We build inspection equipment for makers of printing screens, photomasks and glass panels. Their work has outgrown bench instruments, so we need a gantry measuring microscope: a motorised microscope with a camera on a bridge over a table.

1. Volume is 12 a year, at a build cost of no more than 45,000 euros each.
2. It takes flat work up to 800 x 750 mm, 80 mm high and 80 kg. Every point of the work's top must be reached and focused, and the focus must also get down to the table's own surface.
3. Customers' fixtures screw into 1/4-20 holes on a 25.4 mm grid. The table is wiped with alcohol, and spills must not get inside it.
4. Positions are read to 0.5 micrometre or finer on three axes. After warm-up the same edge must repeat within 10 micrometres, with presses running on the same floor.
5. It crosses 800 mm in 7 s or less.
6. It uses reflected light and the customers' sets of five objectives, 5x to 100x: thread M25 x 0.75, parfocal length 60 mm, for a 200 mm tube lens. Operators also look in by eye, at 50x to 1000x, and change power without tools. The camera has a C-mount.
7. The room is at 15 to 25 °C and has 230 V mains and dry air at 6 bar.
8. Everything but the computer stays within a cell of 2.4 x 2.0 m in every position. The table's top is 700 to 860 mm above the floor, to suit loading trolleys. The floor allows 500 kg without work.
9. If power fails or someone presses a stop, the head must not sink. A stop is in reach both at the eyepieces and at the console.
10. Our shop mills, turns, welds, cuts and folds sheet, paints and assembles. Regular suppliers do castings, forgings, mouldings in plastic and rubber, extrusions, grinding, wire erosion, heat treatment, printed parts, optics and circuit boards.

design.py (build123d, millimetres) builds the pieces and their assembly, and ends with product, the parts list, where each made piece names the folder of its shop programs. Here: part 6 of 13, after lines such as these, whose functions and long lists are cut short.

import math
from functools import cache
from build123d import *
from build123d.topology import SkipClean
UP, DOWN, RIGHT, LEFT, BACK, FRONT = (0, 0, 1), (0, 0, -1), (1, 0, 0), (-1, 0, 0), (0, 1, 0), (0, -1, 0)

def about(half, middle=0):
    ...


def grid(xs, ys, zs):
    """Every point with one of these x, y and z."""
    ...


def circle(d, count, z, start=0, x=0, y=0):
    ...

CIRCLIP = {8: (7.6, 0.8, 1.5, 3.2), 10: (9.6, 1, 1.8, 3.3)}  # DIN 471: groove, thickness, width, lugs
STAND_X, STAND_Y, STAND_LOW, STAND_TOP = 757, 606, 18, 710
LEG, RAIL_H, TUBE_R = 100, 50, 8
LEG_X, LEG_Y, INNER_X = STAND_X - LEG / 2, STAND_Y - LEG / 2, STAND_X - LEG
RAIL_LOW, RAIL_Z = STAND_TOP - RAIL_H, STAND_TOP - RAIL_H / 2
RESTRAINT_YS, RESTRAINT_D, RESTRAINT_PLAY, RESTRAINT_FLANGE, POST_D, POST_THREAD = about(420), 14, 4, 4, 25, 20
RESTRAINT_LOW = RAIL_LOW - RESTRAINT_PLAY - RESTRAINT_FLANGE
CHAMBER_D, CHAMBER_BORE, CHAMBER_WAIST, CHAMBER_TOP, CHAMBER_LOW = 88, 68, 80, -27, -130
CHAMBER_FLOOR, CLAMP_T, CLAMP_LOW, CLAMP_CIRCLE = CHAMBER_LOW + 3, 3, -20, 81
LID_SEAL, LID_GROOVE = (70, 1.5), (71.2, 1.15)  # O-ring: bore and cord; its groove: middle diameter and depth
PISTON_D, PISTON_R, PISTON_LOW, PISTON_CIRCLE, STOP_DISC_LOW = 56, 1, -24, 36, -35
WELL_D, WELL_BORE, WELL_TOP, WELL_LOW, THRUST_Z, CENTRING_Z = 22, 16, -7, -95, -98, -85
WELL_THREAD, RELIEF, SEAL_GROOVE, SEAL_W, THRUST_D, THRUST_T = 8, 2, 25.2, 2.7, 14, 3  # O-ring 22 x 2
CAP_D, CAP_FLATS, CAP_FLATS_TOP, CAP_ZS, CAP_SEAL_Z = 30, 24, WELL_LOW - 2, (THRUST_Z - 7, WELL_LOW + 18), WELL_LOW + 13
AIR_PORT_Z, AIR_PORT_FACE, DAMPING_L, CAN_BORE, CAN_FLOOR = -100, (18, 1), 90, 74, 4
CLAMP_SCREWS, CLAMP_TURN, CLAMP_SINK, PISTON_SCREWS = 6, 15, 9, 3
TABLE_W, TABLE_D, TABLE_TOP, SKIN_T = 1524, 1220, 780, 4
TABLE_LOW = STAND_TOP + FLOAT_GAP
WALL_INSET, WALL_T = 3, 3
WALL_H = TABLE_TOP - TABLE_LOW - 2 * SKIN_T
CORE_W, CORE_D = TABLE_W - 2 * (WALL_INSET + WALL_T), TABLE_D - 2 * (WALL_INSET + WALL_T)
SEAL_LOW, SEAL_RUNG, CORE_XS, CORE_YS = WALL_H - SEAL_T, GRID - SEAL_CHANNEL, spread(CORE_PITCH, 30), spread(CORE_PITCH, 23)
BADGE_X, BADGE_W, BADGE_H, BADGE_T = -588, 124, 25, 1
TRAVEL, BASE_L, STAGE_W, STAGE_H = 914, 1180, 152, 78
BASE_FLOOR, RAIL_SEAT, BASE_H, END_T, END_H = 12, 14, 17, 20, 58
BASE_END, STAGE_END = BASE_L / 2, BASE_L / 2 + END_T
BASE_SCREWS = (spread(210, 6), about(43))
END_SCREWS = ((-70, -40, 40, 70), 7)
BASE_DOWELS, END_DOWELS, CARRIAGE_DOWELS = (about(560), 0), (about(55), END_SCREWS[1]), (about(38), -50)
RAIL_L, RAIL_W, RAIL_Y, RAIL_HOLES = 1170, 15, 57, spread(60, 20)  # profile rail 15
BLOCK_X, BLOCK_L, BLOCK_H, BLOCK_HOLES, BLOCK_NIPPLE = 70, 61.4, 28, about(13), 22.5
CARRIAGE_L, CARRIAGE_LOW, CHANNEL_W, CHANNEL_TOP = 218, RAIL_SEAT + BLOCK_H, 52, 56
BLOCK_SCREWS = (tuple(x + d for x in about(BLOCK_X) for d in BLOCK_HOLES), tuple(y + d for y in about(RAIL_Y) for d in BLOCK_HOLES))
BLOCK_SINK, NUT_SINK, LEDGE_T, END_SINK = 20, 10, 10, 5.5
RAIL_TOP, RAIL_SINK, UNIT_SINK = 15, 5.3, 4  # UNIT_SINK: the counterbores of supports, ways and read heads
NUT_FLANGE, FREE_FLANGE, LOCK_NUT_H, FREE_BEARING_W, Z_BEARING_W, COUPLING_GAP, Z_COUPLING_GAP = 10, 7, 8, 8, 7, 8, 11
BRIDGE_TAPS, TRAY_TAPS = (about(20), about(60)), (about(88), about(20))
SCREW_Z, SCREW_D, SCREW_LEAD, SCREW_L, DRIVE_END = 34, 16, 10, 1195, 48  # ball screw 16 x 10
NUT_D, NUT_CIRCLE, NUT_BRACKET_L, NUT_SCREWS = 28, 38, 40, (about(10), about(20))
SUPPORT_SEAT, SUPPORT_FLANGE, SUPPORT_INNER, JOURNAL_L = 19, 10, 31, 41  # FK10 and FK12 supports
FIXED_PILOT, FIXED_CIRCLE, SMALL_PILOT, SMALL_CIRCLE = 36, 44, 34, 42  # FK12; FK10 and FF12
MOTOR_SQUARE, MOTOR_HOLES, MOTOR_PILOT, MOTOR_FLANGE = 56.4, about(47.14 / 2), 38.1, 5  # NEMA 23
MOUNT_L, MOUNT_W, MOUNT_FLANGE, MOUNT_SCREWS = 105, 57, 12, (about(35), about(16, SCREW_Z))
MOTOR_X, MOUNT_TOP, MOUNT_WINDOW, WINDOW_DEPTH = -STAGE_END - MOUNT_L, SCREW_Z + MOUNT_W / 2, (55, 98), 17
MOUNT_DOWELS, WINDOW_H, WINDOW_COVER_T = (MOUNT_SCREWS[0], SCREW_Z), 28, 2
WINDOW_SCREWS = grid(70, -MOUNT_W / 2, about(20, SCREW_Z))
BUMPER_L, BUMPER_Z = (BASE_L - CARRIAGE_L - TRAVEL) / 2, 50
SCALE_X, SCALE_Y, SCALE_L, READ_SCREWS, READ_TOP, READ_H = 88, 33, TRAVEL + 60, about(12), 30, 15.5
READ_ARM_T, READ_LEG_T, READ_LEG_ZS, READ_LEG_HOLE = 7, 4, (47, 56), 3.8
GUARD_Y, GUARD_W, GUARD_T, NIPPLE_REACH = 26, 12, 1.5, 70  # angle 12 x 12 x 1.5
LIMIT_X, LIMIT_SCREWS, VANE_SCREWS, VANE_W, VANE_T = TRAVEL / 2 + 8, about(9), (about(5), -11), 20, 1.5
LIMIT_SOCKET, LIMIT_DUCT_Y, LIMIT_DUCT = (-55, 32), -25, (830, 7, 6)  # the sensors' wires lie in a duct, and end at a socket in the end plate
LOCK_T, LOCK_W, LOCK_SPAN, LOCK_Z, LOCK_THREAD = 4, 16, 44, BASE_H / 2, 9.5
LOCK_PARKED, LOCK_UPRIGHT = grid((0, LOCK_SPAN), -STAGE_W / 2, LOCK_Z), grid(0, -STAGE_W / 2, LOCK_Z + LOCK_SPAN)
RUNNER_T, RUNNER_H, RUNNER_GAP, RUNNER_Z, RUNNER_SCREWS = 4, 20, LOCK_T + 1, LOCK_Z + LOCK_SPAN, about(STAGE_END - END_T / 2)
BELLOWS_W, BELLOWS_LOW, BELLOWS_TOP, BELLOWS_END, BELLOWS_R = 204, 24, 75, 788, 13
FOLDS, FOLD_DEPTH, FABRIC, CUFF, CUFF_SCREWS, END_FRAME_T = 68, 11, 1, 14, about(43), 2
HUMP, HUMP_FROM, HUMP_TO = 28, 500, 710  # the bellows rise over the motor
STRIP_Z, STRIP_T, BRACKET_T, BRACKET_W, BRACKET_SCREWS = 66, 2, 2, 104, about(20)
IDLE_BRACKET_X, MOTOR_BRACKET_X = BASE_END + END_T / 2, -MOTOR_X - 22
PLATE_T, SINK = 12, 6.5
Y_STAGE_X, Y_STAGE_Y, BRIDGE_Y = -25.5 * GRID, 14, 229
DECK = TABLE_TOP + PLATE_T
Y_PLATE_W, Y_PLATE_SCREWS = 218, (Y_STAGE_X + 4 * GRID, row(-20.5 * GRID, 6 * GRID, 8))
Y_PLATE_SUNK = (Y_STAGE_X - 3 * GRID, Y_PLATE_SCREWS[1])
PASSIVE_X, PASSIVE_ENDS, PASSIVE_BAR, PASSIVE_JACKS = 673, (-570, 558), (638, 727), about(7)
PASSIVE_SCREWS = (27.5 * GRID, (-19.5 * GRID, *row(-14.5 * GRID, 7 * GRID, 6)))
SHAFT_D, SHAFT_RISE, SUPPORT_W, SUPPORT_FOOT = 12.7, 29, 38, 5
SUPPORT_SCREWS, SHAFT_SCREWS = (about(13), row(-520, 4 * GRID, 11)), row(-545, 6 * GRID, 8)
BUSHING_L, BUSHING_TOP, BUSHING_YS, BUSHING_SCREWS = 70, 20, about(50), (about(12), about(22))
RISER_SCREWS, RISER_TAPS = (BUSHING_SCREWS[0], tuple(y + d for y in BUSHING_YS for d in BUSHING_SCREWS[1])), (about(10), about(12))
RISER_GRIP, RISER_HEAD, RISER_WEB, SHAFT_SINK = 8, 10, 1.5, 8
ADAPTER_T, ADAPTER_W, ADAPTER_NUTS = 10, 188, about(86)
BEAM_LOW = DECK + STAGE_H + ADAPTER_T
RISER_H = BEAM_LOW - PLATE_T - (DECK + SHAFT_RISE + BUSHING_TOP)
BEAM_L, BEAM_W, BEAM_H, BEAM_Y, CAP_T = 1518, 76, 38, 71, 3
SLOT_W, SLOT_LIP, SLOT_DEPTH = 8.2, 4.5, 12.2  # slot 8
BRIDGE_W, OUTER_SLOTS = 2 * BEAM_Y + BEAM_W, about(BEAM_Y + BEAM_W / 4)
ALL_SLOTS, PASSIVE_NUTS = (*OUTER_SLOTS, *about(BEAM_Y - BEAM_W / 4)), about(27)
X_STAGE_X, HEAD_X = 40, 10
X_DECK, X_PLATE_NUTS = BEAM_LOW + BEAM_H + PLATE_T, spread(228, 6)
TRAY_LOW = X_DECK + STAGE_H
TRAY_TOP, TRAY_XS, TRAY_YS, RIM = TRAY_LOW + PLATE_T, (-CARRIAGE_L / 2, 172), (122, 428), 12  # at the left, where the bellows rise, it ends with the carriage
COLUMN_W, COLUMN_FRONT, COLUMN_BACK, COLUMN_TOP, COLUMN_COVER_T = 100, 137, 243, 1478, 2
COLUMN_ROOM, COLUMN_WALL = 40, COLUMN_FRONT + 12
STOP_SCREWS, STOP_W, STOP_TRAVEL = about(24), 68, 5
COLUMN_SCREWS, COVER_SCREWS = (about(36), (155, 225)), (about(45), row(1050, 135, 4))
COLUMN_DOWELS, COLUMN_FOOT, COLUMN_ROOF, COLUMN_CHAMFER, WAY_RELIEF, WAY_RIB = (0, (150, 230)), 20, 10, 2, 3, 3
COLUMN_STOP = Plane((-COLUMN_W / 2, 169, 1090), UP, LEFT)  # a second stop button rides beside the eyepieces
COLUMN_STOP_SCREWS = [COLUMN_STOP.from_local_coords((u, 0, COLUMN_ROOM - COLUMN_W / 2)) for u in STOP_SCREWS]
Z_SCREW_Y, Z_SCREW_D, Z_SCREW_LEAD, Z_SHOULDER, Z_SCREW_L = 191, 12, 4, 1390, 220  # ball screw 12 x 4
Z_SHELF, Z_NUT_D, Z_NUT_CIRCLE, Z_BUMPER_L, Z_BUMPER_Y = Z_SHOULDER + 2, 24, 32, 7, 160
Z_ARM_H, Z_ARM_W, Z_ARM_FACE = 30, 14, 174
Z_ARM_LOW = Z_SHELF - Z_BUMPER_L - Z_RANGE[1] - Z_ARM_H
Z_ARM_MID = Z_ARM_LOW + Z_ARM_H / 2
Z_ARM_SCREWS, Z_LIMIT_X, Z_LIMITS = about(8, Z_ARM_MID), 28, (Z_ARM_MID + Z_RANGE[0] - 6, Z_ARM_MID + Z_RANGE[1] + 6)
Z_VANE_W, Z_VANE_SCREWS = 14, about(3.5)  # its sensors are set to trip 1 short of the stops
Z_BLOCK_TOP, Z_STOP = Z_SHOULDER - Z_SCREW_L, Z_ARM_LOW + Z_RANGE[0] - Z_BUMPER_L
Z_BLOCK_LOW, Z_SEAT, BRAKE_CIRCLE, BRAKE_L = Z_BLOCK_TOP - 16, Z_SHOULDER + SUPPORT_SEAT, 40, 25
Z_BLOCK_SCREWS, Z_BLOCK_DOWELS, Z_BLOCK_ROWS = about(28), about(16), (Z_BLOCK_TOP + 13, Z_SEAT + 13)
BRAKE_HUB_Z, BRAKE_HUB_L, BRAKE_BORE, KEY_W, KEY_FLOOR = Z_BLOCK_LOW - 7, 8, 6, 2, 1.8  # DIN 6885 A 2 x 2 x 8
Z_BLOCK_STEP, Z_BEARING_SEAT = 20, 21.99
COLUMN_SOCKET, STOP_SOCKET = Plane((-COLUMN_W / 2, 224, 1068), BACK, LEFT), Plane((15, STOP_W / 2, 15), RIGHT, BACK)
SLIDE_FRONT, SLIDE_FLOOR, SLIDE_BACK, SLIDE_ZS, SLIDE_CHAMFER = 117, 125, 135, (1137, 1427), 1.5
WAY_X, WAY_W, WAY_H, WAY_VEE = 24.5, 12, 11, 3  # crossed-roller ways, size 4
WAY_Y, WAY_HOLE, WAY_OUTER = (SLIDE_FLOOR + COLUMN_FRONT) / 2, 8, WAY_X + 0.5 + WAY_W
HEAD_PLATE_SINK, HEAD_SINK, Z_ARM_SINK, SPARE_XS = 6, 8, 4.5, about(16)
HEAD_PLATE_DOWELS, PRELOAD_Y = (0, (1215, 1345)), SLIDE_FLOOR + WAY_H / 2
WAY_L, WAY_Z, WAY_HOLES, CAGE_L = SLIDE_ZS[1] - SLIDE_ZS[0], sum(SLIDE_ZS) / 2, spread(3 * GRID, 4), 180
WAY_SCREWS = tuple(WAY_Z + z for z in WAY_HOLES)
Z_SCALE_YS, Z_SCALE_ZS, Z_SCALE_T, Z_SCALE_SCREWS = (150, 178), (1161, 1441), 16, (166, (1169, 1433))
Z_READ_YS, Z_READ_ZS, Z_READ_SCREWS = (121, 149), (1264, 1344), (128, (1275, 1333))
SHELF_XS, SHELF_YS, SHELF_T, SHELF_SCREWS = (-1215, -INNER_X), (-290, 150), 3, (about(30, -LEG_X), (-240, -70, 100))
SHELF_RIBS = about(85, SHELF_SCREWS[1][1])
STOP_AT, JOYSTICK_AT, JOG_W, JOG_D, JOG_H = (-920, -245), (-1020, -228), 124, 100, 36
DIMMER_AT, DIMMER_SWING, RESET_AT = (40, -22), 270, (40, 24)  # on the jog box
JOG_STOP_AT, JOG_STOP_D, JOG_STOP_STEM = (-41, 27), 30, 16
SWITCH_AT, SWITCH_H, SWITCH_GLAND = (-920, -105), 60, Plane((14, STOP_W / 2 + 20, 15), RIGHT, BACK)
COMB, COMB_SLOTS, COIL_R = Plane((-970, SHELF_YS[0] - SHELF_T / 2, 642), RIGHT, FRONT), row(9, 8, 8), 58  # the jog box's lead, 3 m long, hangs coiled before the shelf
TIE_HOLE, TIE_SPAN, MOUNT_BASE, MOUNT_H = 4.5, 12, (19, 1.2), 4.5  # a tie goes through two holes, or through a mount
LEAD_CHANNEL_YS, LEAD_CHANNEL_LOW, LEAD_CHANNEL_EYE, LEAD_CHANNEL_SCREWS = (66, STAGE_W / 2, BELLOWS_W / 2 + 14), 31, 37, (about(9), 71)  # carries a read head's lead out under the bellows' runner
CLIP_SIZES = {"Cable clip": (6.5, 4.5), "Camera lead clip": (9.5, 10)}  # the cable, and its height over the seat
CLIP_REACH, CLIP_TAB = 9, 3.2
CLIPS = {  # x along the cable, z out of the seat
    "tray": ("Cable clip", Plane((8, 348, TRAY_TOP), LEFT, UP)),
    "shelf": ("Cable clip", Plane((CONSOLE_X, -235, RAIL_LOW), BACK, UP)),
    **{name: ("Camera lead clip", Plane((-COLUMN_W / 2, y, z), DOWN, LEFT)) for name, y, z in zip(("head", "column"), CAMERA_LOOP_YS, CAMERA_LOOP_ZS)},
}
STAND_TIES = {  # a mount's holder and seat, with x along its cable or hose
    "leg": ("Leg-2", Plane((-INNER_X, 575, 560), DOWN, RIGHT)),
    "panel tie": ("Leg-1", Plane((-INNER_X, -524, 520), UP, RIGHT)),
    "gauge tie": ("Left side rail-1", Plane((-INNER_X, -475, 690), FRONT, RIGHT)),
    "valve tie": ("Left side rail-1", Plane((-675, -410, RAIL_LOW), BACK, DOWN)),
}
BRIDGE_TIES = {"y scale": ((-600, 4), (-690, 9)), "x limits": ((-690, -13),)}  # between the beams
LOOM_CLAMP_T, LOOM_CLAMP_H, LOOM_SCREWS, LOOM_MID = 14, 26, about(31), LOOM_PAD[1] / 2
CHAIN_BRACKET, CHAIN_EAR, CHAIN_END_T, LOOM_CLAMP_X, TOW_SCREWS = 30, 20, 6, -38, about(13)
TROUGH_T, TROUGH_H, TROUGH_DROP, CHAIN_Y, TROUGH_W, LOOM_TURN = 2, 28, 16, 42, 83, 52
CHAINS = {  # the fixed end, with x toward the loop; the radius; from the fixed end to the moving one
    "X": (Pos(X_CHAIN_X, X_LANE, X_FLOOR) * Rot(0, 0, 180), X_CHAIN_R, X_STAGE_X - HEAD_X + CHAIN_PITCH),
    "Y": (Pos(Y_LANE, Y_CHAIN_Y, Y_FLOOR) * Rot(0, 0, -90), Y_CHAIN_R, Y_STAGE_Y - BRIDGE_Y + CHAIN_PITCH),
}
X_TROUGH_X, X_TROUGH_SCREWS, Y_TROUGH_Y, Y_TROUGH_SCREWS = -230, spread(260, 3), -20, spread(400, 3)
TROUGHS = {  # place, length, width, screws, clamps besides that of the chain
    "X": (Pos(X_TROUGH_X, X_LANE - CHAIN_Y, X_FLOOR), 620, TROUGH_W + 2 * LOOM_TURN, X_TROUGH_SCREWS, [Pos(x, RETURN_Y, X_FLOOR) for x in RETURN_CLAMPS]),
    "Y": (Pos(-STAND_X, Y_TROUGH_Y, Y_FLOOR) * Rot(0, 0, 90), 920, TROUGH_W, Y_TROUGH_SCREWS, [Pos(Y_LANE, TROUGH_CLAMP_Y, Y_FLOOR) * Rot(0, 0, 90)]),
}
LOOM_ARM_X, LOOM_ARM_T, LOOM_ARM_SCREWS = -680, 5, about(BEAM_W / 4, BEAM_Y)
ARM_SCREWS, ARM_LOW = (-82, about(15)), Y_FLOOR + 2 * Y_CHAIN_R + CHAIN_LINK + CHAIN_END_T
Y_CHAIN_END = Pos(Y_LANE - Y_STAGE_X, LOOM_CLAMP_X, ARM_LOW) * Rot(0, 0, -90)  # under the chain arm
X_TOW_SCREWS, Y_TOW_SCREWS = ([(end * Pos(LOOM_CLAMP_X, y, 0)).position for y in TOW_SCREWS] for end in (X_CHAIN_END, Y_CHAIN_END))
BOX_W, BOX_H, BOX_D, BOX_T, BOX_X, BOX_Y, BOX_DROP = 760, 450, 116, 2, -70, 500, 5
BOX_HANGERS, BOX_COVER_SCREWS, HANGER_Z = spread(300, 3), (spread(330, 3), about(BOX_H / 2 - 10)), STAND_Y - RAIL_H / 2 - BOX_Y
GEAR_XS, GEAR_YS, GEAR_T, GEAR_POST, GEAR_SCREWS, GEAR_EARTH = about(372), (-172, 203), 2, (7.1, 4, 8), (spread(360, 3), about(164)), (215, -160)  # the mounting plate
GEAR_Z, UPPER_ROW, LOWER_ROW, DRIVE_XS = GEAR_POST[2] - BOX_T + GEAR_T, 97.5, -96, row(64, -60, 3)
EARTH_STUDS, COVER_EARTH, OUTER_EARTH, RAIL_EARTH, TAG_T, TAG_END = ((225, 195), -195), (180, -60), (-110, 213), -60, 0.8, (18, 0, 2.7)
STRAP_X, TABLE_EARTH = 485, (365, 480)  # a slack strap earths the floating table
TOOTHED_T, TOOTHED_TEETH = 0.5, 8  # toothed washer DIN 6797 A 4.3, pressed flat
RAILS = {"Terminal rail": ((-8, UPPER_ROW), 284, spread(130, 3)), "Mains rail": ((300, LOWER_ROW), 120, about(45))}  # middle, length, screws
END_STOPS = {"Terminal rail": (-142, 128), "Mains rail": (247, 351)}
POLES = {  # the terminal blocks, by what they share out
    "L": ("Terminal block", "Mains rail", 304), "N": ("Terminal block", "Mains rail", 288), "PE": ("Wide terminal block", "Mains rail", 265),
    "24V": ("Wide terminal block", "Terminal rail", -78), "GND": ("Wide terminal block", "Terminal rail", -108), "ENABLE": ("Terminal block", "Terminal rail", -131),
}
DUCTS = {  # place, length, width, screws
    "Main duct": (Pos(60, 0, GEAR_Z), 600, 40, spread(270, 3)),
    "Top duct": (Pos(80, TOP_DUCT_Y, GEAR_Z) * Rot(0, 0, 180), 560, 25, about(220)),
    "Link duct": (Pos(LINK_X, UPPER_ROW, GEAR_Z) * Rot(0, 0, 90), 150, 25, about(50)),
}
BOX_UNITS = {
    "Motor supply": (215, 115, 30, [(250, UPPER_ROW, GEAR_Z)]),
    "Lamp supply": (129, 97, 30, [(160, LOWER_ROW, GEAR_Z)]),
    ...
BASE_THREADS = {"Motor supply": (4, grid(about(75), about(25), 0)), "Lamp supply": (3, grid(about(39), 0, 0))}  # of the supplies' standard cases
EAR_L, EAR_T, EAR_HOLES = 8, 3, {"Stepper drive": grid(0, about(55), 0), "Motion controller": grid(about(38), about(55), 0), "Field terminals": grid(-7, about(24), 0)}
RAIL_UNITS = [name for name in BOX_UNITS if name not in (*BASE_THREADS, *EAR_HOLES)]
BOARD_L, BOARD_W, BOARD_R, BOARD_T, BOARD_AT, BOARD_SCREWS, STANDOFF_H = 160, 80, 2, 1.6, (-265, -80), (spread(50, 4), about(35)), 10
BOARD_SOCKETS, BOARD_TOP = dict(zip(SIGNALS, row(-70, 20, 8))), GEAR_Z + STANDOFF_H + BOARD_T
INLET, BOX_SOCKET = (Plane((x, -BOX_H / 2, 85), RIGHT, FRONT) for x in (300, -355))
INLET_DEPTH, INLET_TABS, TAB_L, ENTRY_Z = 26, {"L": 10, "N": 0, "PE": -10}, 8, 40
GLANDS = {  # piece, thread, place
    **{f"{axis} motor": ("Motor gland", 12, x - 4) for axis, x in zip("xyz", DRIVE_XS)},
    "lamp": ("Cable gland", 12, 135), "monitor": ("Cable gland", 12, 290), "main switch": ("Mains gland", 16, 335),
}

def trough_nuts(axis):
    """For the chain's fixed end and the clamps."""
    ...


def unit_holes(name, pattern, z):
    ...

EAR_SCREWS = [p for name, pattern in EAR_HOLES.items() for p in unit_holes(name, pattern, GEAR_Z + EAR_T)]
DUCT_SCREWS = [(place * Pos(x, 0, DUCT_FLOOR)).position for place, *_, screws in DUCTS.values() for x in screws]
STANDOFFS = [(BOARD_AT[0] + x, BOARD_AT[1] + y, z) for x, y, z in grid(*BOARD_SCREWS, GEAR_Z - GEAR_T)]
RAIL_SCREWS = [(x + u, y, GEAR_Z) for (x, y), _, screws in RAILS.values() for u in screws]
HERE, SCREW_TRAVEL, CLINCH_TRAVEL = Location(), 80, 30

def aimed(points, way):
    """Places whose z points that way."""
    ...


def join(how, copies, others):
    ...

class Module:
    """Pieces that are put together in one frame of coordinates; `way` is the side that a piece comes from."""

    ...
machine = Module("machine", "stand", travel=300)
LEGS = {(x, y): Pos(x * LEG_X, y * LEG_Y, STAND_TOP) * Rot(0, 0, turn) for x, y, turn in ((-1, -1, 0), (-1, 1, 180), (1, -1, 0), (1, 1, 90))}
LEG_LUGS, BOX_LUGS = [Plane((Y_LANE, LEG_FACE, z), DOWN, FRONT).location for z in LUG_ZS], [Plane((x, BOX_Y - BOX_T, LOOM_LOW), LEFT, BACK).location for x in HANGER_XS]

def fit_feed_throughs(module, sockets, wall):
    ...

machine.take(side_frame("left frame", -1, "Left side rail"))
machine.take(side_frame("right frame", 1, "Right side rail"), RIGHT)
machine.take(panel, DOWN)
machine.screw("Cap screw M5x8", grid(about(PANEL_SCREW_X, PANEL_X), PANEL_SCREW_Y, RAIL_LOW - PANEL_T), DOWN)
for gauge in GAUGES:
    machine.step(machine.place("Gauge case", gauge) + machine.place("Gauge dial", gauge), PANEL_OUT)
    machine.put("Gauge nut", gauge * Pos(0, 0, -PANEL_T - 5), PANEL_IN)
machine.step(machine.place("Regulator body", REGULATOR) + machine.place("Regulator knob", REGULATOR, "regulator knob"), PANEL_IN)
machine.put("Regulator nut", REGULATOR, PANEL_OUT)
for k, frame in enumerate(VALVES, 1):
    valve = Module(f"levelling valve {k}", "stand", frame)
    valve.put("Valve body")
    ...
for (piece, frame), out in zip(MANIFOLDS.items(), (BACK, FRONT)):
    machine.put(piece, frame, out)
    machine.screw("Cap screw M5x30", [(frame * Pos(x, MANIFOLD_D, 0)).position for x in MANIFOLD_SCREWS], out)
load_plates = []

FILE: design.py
for k, frame in enumerate(LEGS.values(), 1):
    isolator = Module(f"isolator {k}", "table", frame)
    isolator.put("Piston")
    isolator.put("Well seal", Pos(0, 0, PISTON_LOW + SEAL_W / 2), DOWN)
    isolator.put("Diaphragm", way=DOWN, body="stand")
    isolator.put("Chamber lid", way=DOWN, body="stand")
    isolator.put("Lid seal", Pos(0, 0, CHAMBER_TOP + LID_GROOVE[1] / 2), DOWN, "stand")
    isolator.put("Stop disc", way=DOWN)
    isolator.screw("Cap screw M4x20", circle(PISTON_CIRCLE, PISTON_SCREWS, STOP_DISC_LOW), DOWN)
    isolator.put("Well tube", way=DOWN)
    well_cap = Module(f"well cap {k}", "table", frame)
    join("press", well_cap.put("Well cap"), well_cap.put("Thrust plate"))
    well_cap.put("Well seal", Pos(0, 0, CAP_SEAL_Z + SEAL_W / 2))
    isolator.take(well_cap, DOWN)
    chamber = Module(f"chamber {k}", "stand", frame)
    join("weld", chamber.put("Load chamber"), chamber.put("Damping can", Pos(0, 0, CHAMBER_LOW), DOWN))
    isolator.take(chamber, DOWN)
    join("rests", isolator.put("Clamp ring", body="stand"), [f"Leg-{k}"])
    isolator.screw("Cap screw M4x30", circle(CLAMP_CIRCLE, CLAMP_SCREWS, CLAMP_T - CLAMP_SINK, CLAMP_TURN), body="stand")
    support = Module(f"support rod {k}", "table", frame)
    join("press", support.put("Support rod"), support.put("Foot pivot", Pos(0, 0, THRUST_Z), DOWN))
    support.put("Centring ring", Pos(0, 0, CENTRING_Z), DOWN)
    load_plates += support.put("Load plate")
    isolator.take(support)
    machine.take(isolator)
    machine.screw("Air restrictor", [isolator.point(0, CHAMBER_WAIST / 2 - AIR_PORT_FACE[1], AIR_PORT_Z)], tuple(isolator.way(BACK)))


# ---- What takes wires, cables and hoses
TAGS, HOLDERS = {}, {}  # by name: the copy, and where it takes its wire or cable


def fit_earth(module, name, at, along, out, body=None):
    """A ring terminal under a screw and a toothed washer of its own, on bare metal."""
    seat = Plane(at, along, out).location
    tag, = module.put("Earth tag", seat, out, body, SCREW_TRAVEL)
    module.screw("Toothed washer", [Vector(at) + Vector(out) * TAG_T], out, body)
    module.screw("Button screw M4x8", [Vector(at) + Vector(out) * (TAG_T + TOOTHED_T)], out, body)
    TAGS[name] = (tag, module.frame * seat * Plane(TAG_END, UP, RIGHT).location)


def fit_clip(module, kind, name, frame=HERE, body=None):
    piece, seat = CLIPS[kind][0], frame * CLIPS[kind][1].location
    out = tuple(seat.z_axis.direction)
    clip, = module.put(piece, seat, out, body, CLINCH_TRAVEL)
    module.screw("Button screw M3x10", [(seat * Pos(0, CLIP_REACH, CLIP_TAB)).position], out, body)
    HOLDERS[name] = (clip, module.frame * seat * Pos(0, 0, CLIP_SIZES[piece][1]))


def fit_tie_mount(module, name, seat, holder):
    mount = module.put("Tie mount", seat.location, tuple(seat.z_dir), travel=SCREW_TRAVEL)
    join("glue", mount, holder)
    HOLDERS[name] = (mount[0], module.frame * seat.location * Pos(0, 0, MOUNT_H))


for name, (holder, seat) in STAND_TIES.items():
    fit_tie_mount(machine, name, seat, [holder])
AFTER = {"air": machine.latest()}  # the step at which each group of harnesses is laid

# ---- Drive box
box = Module("drive box", "stand", Plane((BOX_X, BOX_Y, RAIL_LOW - BOX_DROP - BOX_H / 2), LEFT, BACK).location)
box_shell = box.put("Drive box")
join("weld", box.put("Loom lug", [box.frame.inverse() * lug for lug in BOX_LUGS], DOWN), box_shell)
box.clinch(grid(*BOX_COVER_SCREWS, BOX_D - BOX_T) + grid(*EARTH_STUDS, -BOX_T), box_shell, DOWN)
box.clinch(grid(*OUTER_EARTH, 0), box_shell, UP)
join("press", box.put("Plate standoff", [Pos(p) for p in grid(*GEAR_SCREWS, -BOX_T)], DOWN, travel=CLINCH_TRAVEL), box_shell)
for name, (piece, d, x) in GLANDS.items():
    gland, = box.screw(piece, grid(x, -BOX_H / 2, ENTRY_Z), FRONT)
    box.screw("Gland nut" if d == 12 else "Mains gland nut", grid(x, BOX_T - BOX_H / 2, ENTRY_Z), BACK)
    HOLDERS[f"{name} entry"] = (gland, box.frame * Plane((x, -BOX_H / 2 - 7, ENTRY_Z), BACK, UP).location)
fit_feed_throughs(box, {"Network socket": BOX_SOCKET}, BOX_T)
gear = Module("mounting plate", "stand", box.frame)
gear_plate = gear.put("Mounting plate")
join("press", gear_plate, gear.put("Standoff", [Pos(p) for p in STANDOFFS], DOWN, travel=CLINCH_TRAVEL))
for name, (at, _, _) in RAILS.items():
    gear.put(name, Pos(*at, GEAR_Z))
gear.screw("Button screw M4x6", [(x, y, z + 1) for x, y, z in RAIL_SCREWS])
for name in (*BASE_THREADS, *EAR_HOLES):
    gear.put(name, [Pos(at) for at in BOX_UNITS[name][3]])
for name, (size, pattern) in BASE_THREADS.items():
    gear.screw(f"Button screw M{size}x6", unit_holes(name, pattern, GEAR_Z - GEAR_T), DOWN)
for name, (place, *_) in DUCTS.items():
    gear.put(name, place)
gear.screw("Button screw M3x6", EAR_SCREWS + DUCT_SCREWS)
for name in RAIL_UNITS:
    for at in BOX_UNITS[name][3]:
        join("snap", gear.put(name, Pos(at)), [f"{rail}-1" for rail, ((_, y), _, _) in RAILS.items() if y == at[1]])
BLOCKS = {}
for net, (piece, rail, x) in POLES.items():
    BLOCKS[net], = gear.put(piece, Pos(x, RAILS[rail][0][1], GEAR_Z))
    join("snap", [BLOCKS[net]], [f"{rail}-1"])
for rail, xs in END_STOPS.items():
    join("snap", gear.put("Rail end stop", [Pos(x, RAILS[rail][0][1], GEAR_Z) for x in xs]), [f"{rail}-1"])
fit_tie_mount(gear, "patch lead", Plane((-360, -20, GEAR_Z), BACK, UP), gear_plate)
gear.put("Interface board", Pos(*BOARD_AT, BOARD_TOP - BOARD_T))
gear.screw("Button screw M3x6", [(x, y, BOARD_TOP) for x, y, _ in STANDOFFS])
AFTER["plate"] = gear.latest()
box.take(gear)
box.screw("Button screw M4x8", grid(*GEAR_SCREWS, GEAR_Z))
join("snap", box.put("Mains inlet", INLET.location, FRONT), box_shell)
fit_earth(box, "plate", (*GEAR_EARTH, GEAR_Z), RIGHT, UP)
for name, at, along in zip(("box", "box to cover"), grid(*EARTH_STUDS, 0), (RIGHT, LEFT)):
    fit_earth(box, name, at, along, UP)
AFTER["box"] = box.latest()
box.screw("Box spacer", grid(BOX_HANGERS, BOX_H / 2, HANGER_Z), BACK)
machine.take(box, DOWN, 60)
machine.screw("Cap screw M6x16", [box.point(x, BOX_H / 2 - BOX_T, HANGER_Z) for x in BOX_HANGERS], DOWN)
fit_earth(machine, "box to stand", box.point(*OUTER_EARTH, -BOX_T), LEFT, FRONT)
fit_earth(machine, "stand", (RAIL_EARTH, STAND_Y - RAIL_H, RAIL_Z), LEFT, FRONT)
AFTER["stand"] = machine.latest()

# ---- Shelf, Y trough and controls
shelf = Module("shelf", "stand")
join("weld", shelf.put("Shelf"), shelf.put("Shelf rib", [Pos(0, y, 0) for y in SHELF_RIBS], DOWN))
machine.take(shelf, DOWN)
join("glue", machine.put("Lead comb", COMB.location, FRONT), ["Shelf-1"])
machine.screw("Cap screw M6x12", grid(*SHELF_SCREWS, RAIL_LOW - SHELF_T), DOWN)


def fit_chain_end(module, end, screw, points):
    module.put("Chain end", end, DOWN)
    module.screw(screw, points)


def hang_chain(module, end, out):
    """Two screws go up through the ears of the last link, from between the chain's runs."""
    heads = [(module.frame * end * Pos(-CHAIN_BRACKET / 2, y, -CHAIN_END_T - CHAIN_EAR)).position for y in LOOM_SCREWS]
    machine.put("Cap screw M4x25", aimed(heads, DOWN), [(0, 0, -35), tuple(Vector(out) * 150)], module.body)


def fit_trough(axis, fixed, out):
    trough, _, _, screws, _ = TROUGHS[axis]
    channel = Module(f"{axis.lower()} trough", fixed, trough)
    channel.clinch([p - (0, 0, TROUGH_T) for p in trough_nuts(axis)], channel.put(f"{axis} trough"), DOWN)
    machine.take(channel, out)
    machine.screw("Cap screw M6x12", [(trough * Pos(x, TROUGH_T, TROUGH_DROP)).position for x in screws], out, fixed)


def lay_chain(axis, fixed, moving, out):
    fixed_end = CHAINS[axis][0]
    machine.step(machine.place(f"{axis} chain", fixed_end, fixed) + machine.place(f"{axis} chain upper run", fixed_end, moving))
    heads = [(fixed_end * Pos(-CHAIN_BRACKET / 2, y, CHAIN_EAR)).position for y in LOOM_SCREWS]
    machine.put("Cap screw M4x25", aimed(heads, UP), [(0, 0, 35), tuple(Vector(out) * 150)], fixed)


fit_trough("Y", "stand", LEFT)
machine.step(machine.place("Stop station", Pos(*STOP_AT, RAIL_LOW)) + machine.place("Stop button", Pos(*STOP_AT, RAIL_LOW), "stop button"))
JOG_BOX = Pos(*JOYSTICK_AT, RAIL_LOW)
DIMMER, JOG_STOP, MAIN_SWITCH = JOG_BOX * Pos(*DIMMER_AT, JOG_H), JOG_BOX * Pos(*JOG_STOP_AT, JOG_H), Pos(*SWITCH_AT, RAIL_LOW)
join("rests", machine.step(machine.place("Jog box", JOG_BOX) + machine.place("Dimmer knob", DIMMER, "dimmer knob") + machine.place("Jog stop button", JOG_STOP, "jog stop button"))[:1], ["Shelf-1"])
machine.step(machine.place("Main switch", MAIN_SWITCH) + machine.place("Switch handle", MAIN_SWITCH * Pos(0, 0, SWITCH_H), "switch handle"))
machine.screw("Button screw M4x8", [(x + d, y, RAIL_LOW - SHELF_T) for x, y in (STOP_AT, SWITCH_AT) for d in STOP_SCREWS], DOWN)

# ---- Breadboard, bonded with epoxy in a press; it is lifted in two flat slings, which come out through the gap over the stand
table = Module("breadboard", "table", Pos(0, 0, TABLE_LOW + SKIN_T))
bottom_skin = table.put("Bottom skin", Pos(0, 0, -SKIN_T))
long_strips = table.put("Long core strip", [Pos(0, y, 0) for y in CORE_YS])
short_strips = table.put("Short core strip", [Pos(x, 0, 0) for x in CORE_XS])
walls = table.put("Long wall", [Pos(0, y, 0) for y in about((CORE_D + WALL_T) / 2)]) + table.put("Short wall", [Pos(x, 0, 0) for x in about((CORE_W + WALL_T) / 2)])
posts = table.put("Core post", [Pos(p) for p in grid(about(LEG_X), RESTRAINT_YS, 0)])
work_top = Module("work top", "table", table.frame)
top_skin = work_top.put("Top skin", Pos(0, 0, WALL_H))
join("glue", work_top.put("Seal sheet", Pos(0, 0, SEAL_LOW), DOWN), top_skin)  # with an elastic sealant
table.take(work_top)
join("glue", long_strips + short_strips + walls, bottom_skin + top_skin)
join("glue", long_strips, short_strips[:1])
join("glue", posts, bottom_skin)
join("glue", table.put("Badge", Plane((BADGE_X, -CORE_D / 2 - WALL_T, WALL_H / 2), RIGHT, FRONT).location, FRONT), walls[:1])
join("rests", bottom_skin, load_plates)
machine.take(table)
fit_earth(machine, "strap", (STRAP_X, STAND_Y - RAIL_H, RAIL_Z), LEFT, FRONT)
fit_earth(machine, "table", (*TABLE_EARTH, TABLE_LOW), RIGHT, DOWN, "table")
AFTER["strap"] = machine.latest()
RESTRAINTS = grid(about(LEG_X), RESTRAINT_YS, RESTRAINT_LOW)
machine.put("Restraint sleeve", [Pos(p) for p in RESTRAINTS], DOWN, "table")
machine.put("Cap screw M8x90", aimed(RESTRAINTS, DOWN), DOWN, "table")


# ---- Long stages
WAY_COVERS = []


def on_axis(x, way):
    """A place on the screw's axis, with its y upright."""
    return Plane((x, 0, SCREW_Z), BACK, way).location


def round_axis(d, x):
    return [(x, y, SCREW_Z + z) for y, z, _ in circle(d, 4, 0, 45)]

def fit_stage(name, frame, sub_plate, at, fixed, moving, covers, motor_turn):
    """Built on the machine, so that its rails are lined up where they work; the carriage stands at x = at."""
    stage, rotor, turn = Module(f"{name} stage", fixed, frame), f"{name} screw", Rot(0, 0, 180)
    stage.steps = machine.steps
    stage.dowel(grid(*BASE_DOWELS, 0), sub_plate)
    base = stage.put("Stage base")
    stage.screw("Cap screw M6x16", grid(*BASE_SCREWS, BASE_FLOOR - SINK))
    for y in about(RAIL_Y):
        stage.put("Guide rail", Pos(0, y, RAIL_SEAT))
    stage.screw("Cap screw M4x20", grid(RAIL_HOLES, about(RAIL_Y), RAIL_SEAT + RAIL_TOP - RAIL_SINK))
    for side in (-1, 1):
        x = at + side * BLOCK_X
        stage.put("Guide block", [Pos(x, y, RAIL_SEAT) * Rot(0, 0, 90 - 90 * side) for y in about(RAIL_Y)], RIGHT, moving, STAGE_END + 20 - x)
        stage.screw("Grease nipple", grid(x + side * BLOCK_L / 2, about(RAIL_Y), RAIL_SEAT + BLOCK_NIPPLE), (side, 0, 0), moving)
        stage.dowel(grid(side * BASE_END, *END_DOWELS), base, (side, 0, 0))
    join("glue", stage.put("Stage scale", Pos(SCALE_X, SCALE_Y, BASE_FLOOR)), base)
    join("glue", stage.put("Scale guard", Pos(SCALE_X, GUARD_Y, BASE_FLOOR) * turn), base)
    stage.put("Limit sensor", [Pos(x, -SCALE_Y, BASE_FLOOR) for x in about(LIMIT_X)])
    stage.screw("Button screw M3x10", [(x + d, -SCALE_Y, BASE_FLOOR + 3) for x in about(LIMIT_X) for d in LIMIT_SCREWS])
    join("glue", stage.put("Sensor duct", Pos(0, LIMIT_DUCT_Y, BASE_FLOOR)), base)

    shoulder, nut_face = on_axis(SUPPORT_SEAT - STAGE_END, RIGHT), at - NUT_BRACKET_L / 2
    end_plate = Module(f"{name} drive end", fixed, frame)
    drive_end = end_plate.put("Drive end plate", turn * Pos(BASE_END, 0, 0))
    end_plate.put("Stage socket", Plane((-STAGE_END, *LIMIT_SOCKET), BACK, LEFT).location, LEFT, travel=SCREW_TRAVEL)
    end_plate.screw("Stage socket nut", grid(-BASE_END, *LIMIT_SOCKET), RIGHT)
    stage.take(end_plate, LEFT)
    stage.screw("Cap screw M5x25", grid(END_SINK - STAGE_END, *END_SCREWS), LEFT)
    AFTER[f"{name} sensors"] = stage.latest()
    stage.step(stage.place("Fixed support", shoulder) + stage.place("Fixed support rings", shoulder, rotor), LEFT)
    stage.screw("Cap screw M4x16", round_axis(FIXED_CIRCLE, UNIT_SINK - SUPPORT_FLANGE - STAGE_END), LEFT)
    spindle = Module(f"{name} ball screw", moving, frame)
    screw = spindle.place("Stage screw", shoulder, rotor)
    spindle.step(screw + spindle.place("Stage nut", on_axis(nut_face, RIGHT)))
    spindle.put("Nut bracket", Pos(at, 0, 0), RIGHT)
    spindle.screw("Cap screw M5x20", round_axis(NUT_CIRCLE, nut_face - NUT_FLANGE), LEFT)
    for piece, reach in (("Nipple extension", 0), ("Grease nipple", NIPPLE_REACH)):
        spindle.screw(piece, grid(nut_face - NUT_FLANGE - reach, -NUT_CIRCLE / 2, SCREW_Z), LEFT)
    stage.take(spindle, [(100, 0, 0), (0, 0, 100)])
    stage.put("Lock nut M12", shoulder * Pos(0, 0, -SUPPORT_INNER - LOCK_NUT_H), LEFT, rotor)

    far_end = on_axis(STAGE_END, RIGHT)
    stage.put("Idle end plate", Pos(BASE_END, 0, 0), RIGHT)
    stage.screw("Cap screw M5x25", grid(STAGE_END - END_SINK, *END_SCREWS), RIGHT)
    bearing = stage.place("Free support bearing", shoulder * Pos(0, 0, SCREW_L + FREE_BEARING_W / 2), rotor)
    stage.step(stage.place("Free support", far_end) + bearing, RIGHT)
    join("press", bearing, screw)
    join("snap", stage.put("Circlip 10", shoulder * Pos(0, 0, SCREW_L + FREE_BEARING_W + 0.05), RIGHT, rotor), screw)
    stage.screw("Cap screw M4x16", round_axis(SMALL_CIRCLE, STAGE_END + FREE_FLANGE), RIGHT)
    stage.screw("Bumper", grid(-BASE_END, about(RAIL_Y), BUMPER_Z), RIGHT)
    stage.screw("Bumper", grid(BASE_END, about(RAIL_Y), BUMPER_Z), LEFT)

    motor, mount = on_axis(MOTOR_X, RIGHT), turn * Pos(STAGE_END, 0, 0)
    stage.dowel(grid(-STAGE_END, *MOUNT_DOWELS), drive_end, LEFT)
    link = stage.put("Stage coupling", motor * Pos(0, 0, COUPLING_GAP), LEFT, rotor)
    stage.put("Motor mount", mount, LEFT)
    stage.screw("Cap screw M5x20", grid(-STAGE_END - MOUNT_FLANGE, *MOUNT_SCREWS), LEFT)
    shaft = stage.place("Stage motor shaft", motor, rotor)
    stage.step(stage.place("Stage motor", motor * Rot(0, 0, motor_turn)) + shaft, LEFT)
    stage.screw("Cap screw M4x12", [(MOTOR_X - MOTOR_FLANGE, y, SCREW_Z + z) for y in MOTOR_HOLES for z in MOTOR_HOLES], LEFT)
    join("clamp", link, screw + shaft)
    stage.put("Coupling cover", mount, BACK, travel=SCREW_TRAVEL)
    stage.screw("Button screw M3x10", [(mount * Pos(x, y - WINDOW_COVER_T, z)).position for x, y, z in WINDOW_SCREWS], BACK)

    carriage = Module(f"{name} carriage", moving, frame * Pos(at, 0, 0))
    carriage.dowel(grid(*CARRIAGE_DOWELS, STAGE_H), carriage.put("Carriage"))
    carriage.put("Stage vane", Pos(0, -SCALE_Y, CARRIAGE_LOW), DOWN)
    carriage.screw("Button screw M3x6", grid(VANE_SCREWS[0], VANE_SCREWS[1] - SCALE_Y, CARRIAGE_LOW - VANE_T), DOWN)
    reader = Module(f"{name} read head", moving, frame * Pos(at, SCALE_Y, 0))
    reader.put("Read head bracket")
    reader.put("Read head", Pos(SCALE_X, 0, READ_TOP), DOWN)
    reader.screw("Cap screw M3x16", [(SCALE_X + x, 0, READ_TOP - READ_H + UNIT_SINK) for x in READ_SCREWS], DOWN)
    carriage.take(reader, RIGHT)
    carriage.screw("Cap screw M3x12", grid(CARRIAGE_L / 2 + READ_LEG_T, SCALE_Y, READ_LEG_ZS), RIGHT)
    AFTER[f"{name} channel"], = carriage.put("Lead channel", way=DOWN)  # the head's lead is laid in it now, and goes on to the drive box with the loom
    carriage.screw("Cap screw M3x20", grid(*LEAD_CHANNEL_SCREWS, LEAD_CHANNEL_LOW), DOWN)
    stage.take(carriage)
    stage.screw("Cap screw M4x20", [(at + x, y, z) for x, y, z in grid(*BLOCK_SCREWS, STAGE_H - BLOCK_SINK)], UP, moving)
    stage.screw("Cap screw M5x20", [(at + x, y, z) for x, y, z in grid(*NUT_SCREWS, STAGE_H - NUT_SINK)], UP, moving)

    stage.put("Shipping lock", Plane((LOCK_SPAN / 2, -STAGE_W / 2, LOCK_Z), RIGHT, FRONT).location, FRONT, travel=SCREW_TRAVEL)
    stage.screw("Cap screw M6x12", [(x, y - LOCK_T, z) for x, y, z in LOCK_PARKED], FRONT)
    for side in (-1, 1):
        out, flank = (0, side, 0), side * STAGE_W / 2
        stage.screw("Runner spacer", grid(RUNNER_SCREWS, flank, RUNNER_Z), out)
        stage.put("Bellows runner", Plane((0, flank + side * RUNNER_GAP, RUNNER_Z), RIGHT, out).location)
        stage.screw("Cap screw M4x16", grid(RUNNER_SCREWS, flank + side * (RUNNER_GAP + RUNNER_T), RUNNER_Z), out)
    for piece, end, hump in (("Idle bellows bracket", frame, 0), ("Motor bellows bracket", frame * turn, HUMP)):
        support = Module(f"{name} {piece.lower()}", fixed, end)
        support.clinch(grid(BELLOWS_END - END_FRAME_T - BRACKET_T, CUFF_SCREWS, STRIP_Z + hump), support.put(piece), LEFT)
        stage.take(support)
    stage.screw("Button screw M4x8", grid(IDLE_BRACKET_X, BRACKET_SCREWS, END_H + BRACKET_T) + grid(-MOTOR_BRACKET_X, BRACKET_SCREWS, MOUNT_TOP + BRACKET_T))
    for piece, side, hump in zip(covers, (1, -1), (0, HUMP)):
        end, out = frame * Rot(0, 0, 90 - 90 * side), tuple(stage.way((side, 0, 0)))
        cover, = machine.put(piece, end, UP, fixed)
        machine.screw("Button screw M4x8", [stage.point(at + side * (CARRIAGE_L + CUFF) / 2, y, BELLOWS_TOP) for y in CUFF_SCREWS], UP, moving)
        machine.put("Bellows strip", end * Pos(BELLOWS_END, 0, STRIP_Z + hump), out, fixed)
        machine.screw("Button screw M4x8", [stage.point(side * (BELLOWS_END + STRIP_T), y, STRIP_Z + hump) for y in CUFF_SCREWS], out, fixed)
        WAY_COVERS.append([cover, fixed, moving])
    return stage


y_plate = machine.put("Y plate", Pos(Y_STAGE_X, Y_STAGE_Y, TABLE_TOP), UP, "table")
machine.screw("Table button screw", grid(*Y_PLATE_SCREWS, DECK), UP, "table")
machine.screw("Table sunk screw", grid(*Y_PLATE_SUNK, DECK - SINK), UP, "table")
y_stage = fit_stage("y", Pos(Y_STAGE_X, Y_STAGE_Y, DECK) * Rot(0, 0, -90), y_plate, Y_STAGE_Y - BRIDGE_Y, "table", "bridge", ("Front bellows", "Rear bellows"), -90)
lay_chain("Y", "stand", "bridge", LEFT)

# ---- Passive rail
passive = Module("passive rail", "table", Pos(PASSIVE_X, 0, DECK))
machine.put("Passive bar", passive.frame, UP, "table")
machine.screw("Table cap screw", grid(*PASSIVE_SCREWS, DECK), UP, "table")
passive.put("Shaft support")
passive.put("Passive shaft", Pos(0, 0, SHAFT_RISE))
passive.screw("Cap screw M3x20", grid(0, SHAFT_SCREWS, SHAFT_SINK), DOWN)
machine.take(passive)
machine.screw("Cap screw M4x12", [passive.point(*p) for p in grid(*SUPPORT_SCREWS, SUPPORT_FOOT)], UP, "table")
for y in BUSHING_YS:
    machine.put("Open bushing", Pos(PASSIVE_X, BRIDGE_Y + y, DECK + SHAFT_RISE), BACK, "bridge", 450)
machine.put("Bushing riser", Pos(PASSIVE_X, BRIDGE_Y, BEAM_LOW - PLATE_T), UP, "bridge")
machine.screw("Cap screw M4x16", [(PASSIVE_X + x, BRIDGE_Y + y, z) for x, y, z in grid(*RISER_SCREWS, BEAM_LOW - PLATE_T - RISER_H + RISER_GRIP)], UP, "bridge")

# ---- Bridge
bridge = Module("bridge", "bridge", Pos(0, BRIDGE_Y, BEAM_LOW))
driven_plate = bridge.put("Driven bridge plate", Pos(Y_STAGE_X, 0, 0))
for name, places in BRIDGE_TIES.items():
    for k, (x, y) in enumerate(places, 1):
        fit_tie_mount(bridge, f"{name} {k}", Plane((x, y, 0)), driven_plate)
DRIVEN_NUTS = [(Y_STAGE_X + x, y) for x in ADAPTER_NUTS for y in ALL_SLOTS]
IDLE_NUTS = [(PASSIVE_X + x, y) for x in PASSIVE_NUTS for y in OUTER_SLOTS]
TOP_NUTS = [(X_STAGE_X + x, y) for x in X_PLATE_NUTS for y in OUTER_SLOTS]
for name, side in (("front beam", -1), ("rear beam", 1)):
    beam = Module(name, "bridge", bridge.frame)
    extrusion = beam.put("Bridge beam", Pos(0, side * BEAM_Y, BEAM_H / 2))
    nuts = [Pos(x, y, SLOT_LIP) * Rot(180, 0, 0) for x, y in DRIVEN_NUTS + IDLE_NUTS if y * side > 0] + [Pos(x, y, BEAM_H - SLOT_LIP) for x, y in TOP_NUTS if y * side > 0]
    if side > 0:
        nuts += [Pos(X_TROUGH_X + x, BRIDGE_W / 2 - SLOT_LIP, BEAM_H / 2) * Rot(-90, 0, 0) for x in X_TROUGH_SCREWS]
        nuts += [Pos(LOOM_ARM_X, y, BEAM_H - SLOT_LIP) for y in LOOM_ARM_SCREWS]
    beam.put("Slot nut", nuts, RIGHT, travel=BEAM_L)
    for end in (1, -1):
        join("press", beam.put("Beam cap", Pos(end * BEAM_L / 2, side * BEAM_Y, BEAM_H / 2) * Rot(0, 0, 90 - 90 * end), (end, 0, 0)), extrusion)
    bridge.take(beam)
bridge.screw("Cap screw M6x20", [(x, y, -ADAPTER_T) for x, y in DRIVEN_NUTS], DOWN)
bridge.put("Passive bridge plate", Pos(PASSIVE_X, 0, 0), DOWN)
bridge.screw("Cap screw M6x16", [(x, y, SINK - PLATE_T) for x, y in IDLE_NUTS], DOWN)
machine.take(bridge)
machine.screw("Cap screw M6x20", [bridge.point(Y_STAGE_X + x, y, z) for x, y, z in grid(*BRIDGE_TAPS[::-1], 0)] + [bridge.point(PASSIVE_X + x, y, z) for x, y, z in grid(*RISER_TAPS, 0)], UP, "bridge")
chain_arm = Module("chain arm", "bridge", Pos(Y_STAGE_X, BRIDGE_Y, 0))
chain_arm.put("Chain arm")
fit_chain_end(chain_arm, Y_CHAIN_END, "Button screw M4x8", [p + (0, 0, TROUGH_T) for p in Y_TOW_SCREWS])
machine.take(chain_arm)
machine.screw("Button screw M4x8", [bridge.point(Y_STAGE_X + x, y, z) for x, y, z in grid(*ARM_SCREWS, TROUGH_T)], UP, "bridge")
hang_chain(chain_arm, Y_CHAIN_END, LEFT)
fit_trough("X", "bridge", BACK)
lay_chain("X", "bridge", "column", BACK)
machine.put("Loom arm", Pos(LOOM_ARM_X, BRIDGE_Y, BEAM_LOW + BEAM_H), UP, "bridge")
machine.screw("Cap screw M6x16", [bridge.point(LOOM_ARM_X, y, BEAM_H + LOOM_ARM_T) for y in LOOM_ARM_SCREWS], UP, "bridge")
x_plate = machine.put("X plate", Pos(X_STAGE_X, BRIDGE_Y, X_DECK), UP, "bridge")
machine.screw("Cap screw M6x16", [(x, BRIDGE_Y + y, X_DECK - SINK) for x, y in TOP_NUTS], UP, "bridge")
x_stage = fit_stage("x", Pos(X_STAGE_X, BRIDGE_Y, X_DECK), x_plate, HEAD_X - X_STAGE_X, "bridge", "column", ("Right bellows", "Left bellows"), 0)

# ---- Z axis
column = Module("z axis", "column", Pos(HEAD_X, 0, 0))
column_body = column.put("Column")
column.dowel(grid(*COLUMN_DOWELS, TRAY_TOP), column_body, DOWN)
column.step(column.place("Stop station", COLUMN_STOP.location) + column.place("Stop button", COLUMN_STOP.location, "column stop button"), LEFT)
column.put("Cap screw M4x16", aimed(COLUMN_STOP_SCREWS, RIGHT), [(30, 0, 0), (0, 100, 0)])
column.put("Column socket", COLUMN_SOCKET.location, LEFT, travel=SCREW_TRAVEL)
column.put("Column socket nut", aimed([COLUMN_SOCKET.offset(COLUMN_ROOM - COLUMN_W / 2).origin], RIGHT), [(20, 0, 0), (0, 100, 0)])
Z_FIXED_END, Z_MOTOR = (Pos(0, Z_SCREW_Y, z) * Rot(180, 0, 0) for z in (Z_SHOULDER, COLUMN_TOP))
column.put("Limit sensor", [Plane((Z_LIMIT_X, COLUMN_WALL, z), UP, BACK).location for z in Z_LIMITS], BACK)
column.screw("Button screw M3x10", [(Z_LIMIT_X, COLUMN_WALL + 3, z + d) for z in Z_LIMITS for d in LIMIT_SCREWS], BACK)
AFTER["z dabs"] = column.latest()
z_crown = Module("z support block", "column", column.frame)
z_crown.put("Z support block")
z_crown.screw("Z bumper", grid(0, Z_BUMPER_Y, Z_SHELF), DOWN)
z_crown.step(z_crown.place("Z support", Z_FIXED_END) + z_crown.place("Z support rings", Z_FIXED_END, "z screw"))
z_crown.screw("Cap screw M4x16", circle(SMALL_CIRCLE, 4, Z_SEAT + SUPPORT_FLANGE - UNIT_SINK, 45, y=Z_SCREW_Y))
column.dowel(grid(Z_BLOCK_DOWELS, COLUMN_WALL, Z_BLOCK_ROWS[1]), column_body, BACK)
column.take(z_crown, BACK)
column.screw("Cap screw M5x30", grid(Z_BLOCK_SCREWS, COLUMN_WALL + Z_BLOCK_STEP, Z_BLOCK_ROWS[1]), BACK)
z_spindle = Module("z ball screw", "head", column.frame)
z_screw = z_spindle.place("Z screw", Z_FIXED_END, "z screw")
z_spindle.step(z_screw + z_spindle.place("Z nut", Pos(0, Z_SCREW_Y, Z_ARM_LOW)))
z_spindle.put("Z nut arm")
z_spindle.screw("Cap screw M4x16", circle(Z_NUT_CIRCLE, 4, Z_ARM_LOW - NUT_FLANGE, 45, y=Z_SCREW_Y), DOWN)
z_spindle.screw("Grease nipple", grid(-Z_NUT_CIRCLE / 2, Z_SCREW_Y, Z_ARM_LOW - NUT_FLANGE), DOWN)
z_spindle.put("Brake key", Pos(0, Z_SCREW_Y, BRAKE_HUB_Z), RIGHT, "z screw")
z_spindle.put("Z vane", Plane((Z_LIMIT_X, Z_ARM_FACE, Z_ARM_MID), UP, BACK).location, FRONT)
z_spindle.screw("Button screw M3x6", [(Z_LIMIT_X + VANE_SCREWS[1], Z_ARM_FACE - VANE_T, Z_ARM_MID + z) for z in Z_VANE_SCREWS], FRONT)
column.take(z_spindle, [(0, 0, -58), (0, 150, 0)])
column.put("Lock nut M10", Z_FIXED_END * Pos(0, 0, -SUPPORT_INNER - LOCK_NUT_H), [(0, 0, 28), (0, 100, 0)], "z screw")
z_foot = Module("z bearing block", "column", column.frame)
z_block = z_foot.put("Z bearing block")
z_outer, z_inner = (z_foot.place(piece, Pos(0, Z_SCREW_Y, Z_BLOCK_TOP - Z_BEARING_W), body) for piece, body in (("Z bearing outer ring", "column"), ("Z bearing inner ring", "z screw")))
z_foot.step(z_outer + z_inner)
z_stop = Module("z stop screw", "column", column.frame * Pos(0, Z_BUMPER_Y, Z_STOP))  # set with a feeler under the longest objective, and locked
Z_STOP_SCREW, = z_stop.put("Cap screw M4x16", Pos(0, 0, Z_BUMPER_L - 4))
z_stop.put("Thin nut M4", way=DOWN)
z_foot.take(z_stop)
column.take(z_foot, [(0, 0, -75), (0, 120, 0)])
join("press", z_outer, z_block)
join("press", z_inner, z_screw)
column.dowel(grid(Z_BLOCK_DOWELS, COLUMN_WALL, Z_BLOCK_ROWS[0]), column_body, BACK)
column.screw("Cap screw M5x30", grid(Z_BLOCK_SCREWS, COLUMN_WALL + Z_BLOCK_STEP, Z_BLOCK_ROWS[0]), BACK)
join("snap", column.put("Circlip 8", Pos(0, Z_SCREW_Y, Z_BLOCK_TOP - Z_BEARING_W - CIRCLIP[8][1] - 0.05) * Rot(0, 0, 90), [(0, 0, -40), (0, 100, 0)], "z screw"), z_screw)
brake_hub = column.place("Brake rotor", Pos(0, Z_SCREW_Y, BRAKE_HUB_Z), "z screw")
column.step(column.place("Brake body", Pos(0, Z_SCREW_Y, Z_BLOCK_LOW)) + brake_hub, [(0, 0, -20), (0, 100, 0)])
join("press", brake_hub, z_screw)  # a push fit, and the key drives
column.put("Cap screw M3x30", aimed(circle(BRAKE_CIRCLE, 3, Z_BLOCK_LOW - BRAKE_L, 90, y=Z_SCREW_Y), DOWN), [(0, 0, -35), (0, 100, 0)])
fit_tie_mount(column, "column", Plane((0, COLUMN_WALL, 1085), RIGHT, BACK), column_body)
AFTER["z sensors"] = column.latest()
z_link = column.put("Z coupling", Z_MOTOR * Pos(0, 0, Z_COUPLING_GAP), UP, "z screw")
z_shaft = column.place("Z motor shaft", Z_MOTOR, "z screw")
column.step(column.place("Z motor", Z_MOTOR) + z_shaft)
column.screw("Cap screw M4x12", [(x, Z_SCREW_Y + y, COLUMN_TOP + MOTOR_FLANGE) for x in MOTOR_HOLES for y in MOTOR_HOLES])
join("clamp", z_link, z_screw + z_shaft)
WAYS = [Pos(side * WAY_X, WAY_Y, WAY_Z) * Rot(0, 90 - 90 * side, 0) for side in (1, -1)]
column.put("Fixed way", WAYS, FRONT)
column.screw("Cap screw M3x12", grid(about(WAY_X - WAY_HOLE), COLUMN_FRONT - WAY_H + UNIT_SINK, WAY_SCREWS), FRONT)
slide = Module("z slide", "head", column.frame)
slide.dowel(grid(HEAD_PLATE_DOWELS[0], SLIDE_FRONT, HEAD_PLATE_DOWELS[1]), slide.put("Z slide"), FRONT)
slide.put("Moving way", WAYS, BACK)
slide.screw("Cap screw M3x12", grid(about(WAY_X + WAY_HOLE), SLIDE_FLOOR + WAY_H - UNIT_SINK, WAY_SCREWS), BACK)
column.take(slide, UP, 360)
column.screw("Set screw M4x10", grid(-WAY_OUTER - 10, PRELOAD_Y, WAY_SCREWS), LEFT, "head")  # the left way, only nipped till now, is then tightened through the column
column.screw("Cap screw M4x12", grid(0, SLIDE_FRONT + Z_ARM_SINK, Z_ARM_SCREWS), FRONT, "head")
column.step(column.place("Z scale", Pos(COLUMN_W / 2, 0, 0)) + column.place("Z read head", Pos(COLUMN_W / 2, 0, 0), "head"), RIGHT)
column.screw("Cap screw M4x20", grid(COLUMN_W / 2 + Z_SCALE_T - UNIT_SINK, *Z_SCALE_SCREWS), RIGHT)
column.screw("Cap screw M4x20", grid(COLUMN_W / 2 + Z_SCALE_T - UNIT_SINK, *Z_READ_SCREWS), RIGHT, "head")
column.put("Column cover", way=BACK)
column.screw("Button screw M3x6", grid(COVER_SCREWS[0], COLUMN_BACK + COLUMN_COVER_T, COVER_SCREWS[1]), BACK)
AFTER["z motor"] = column.latest()
tray = column.put("Tray", way=DOWN)
column.put("Tray grommet")
column.screw("Cap screw M6x16", grid(*COLUMN_SCREWS, TRAY_LOW + SINK), DOWN)
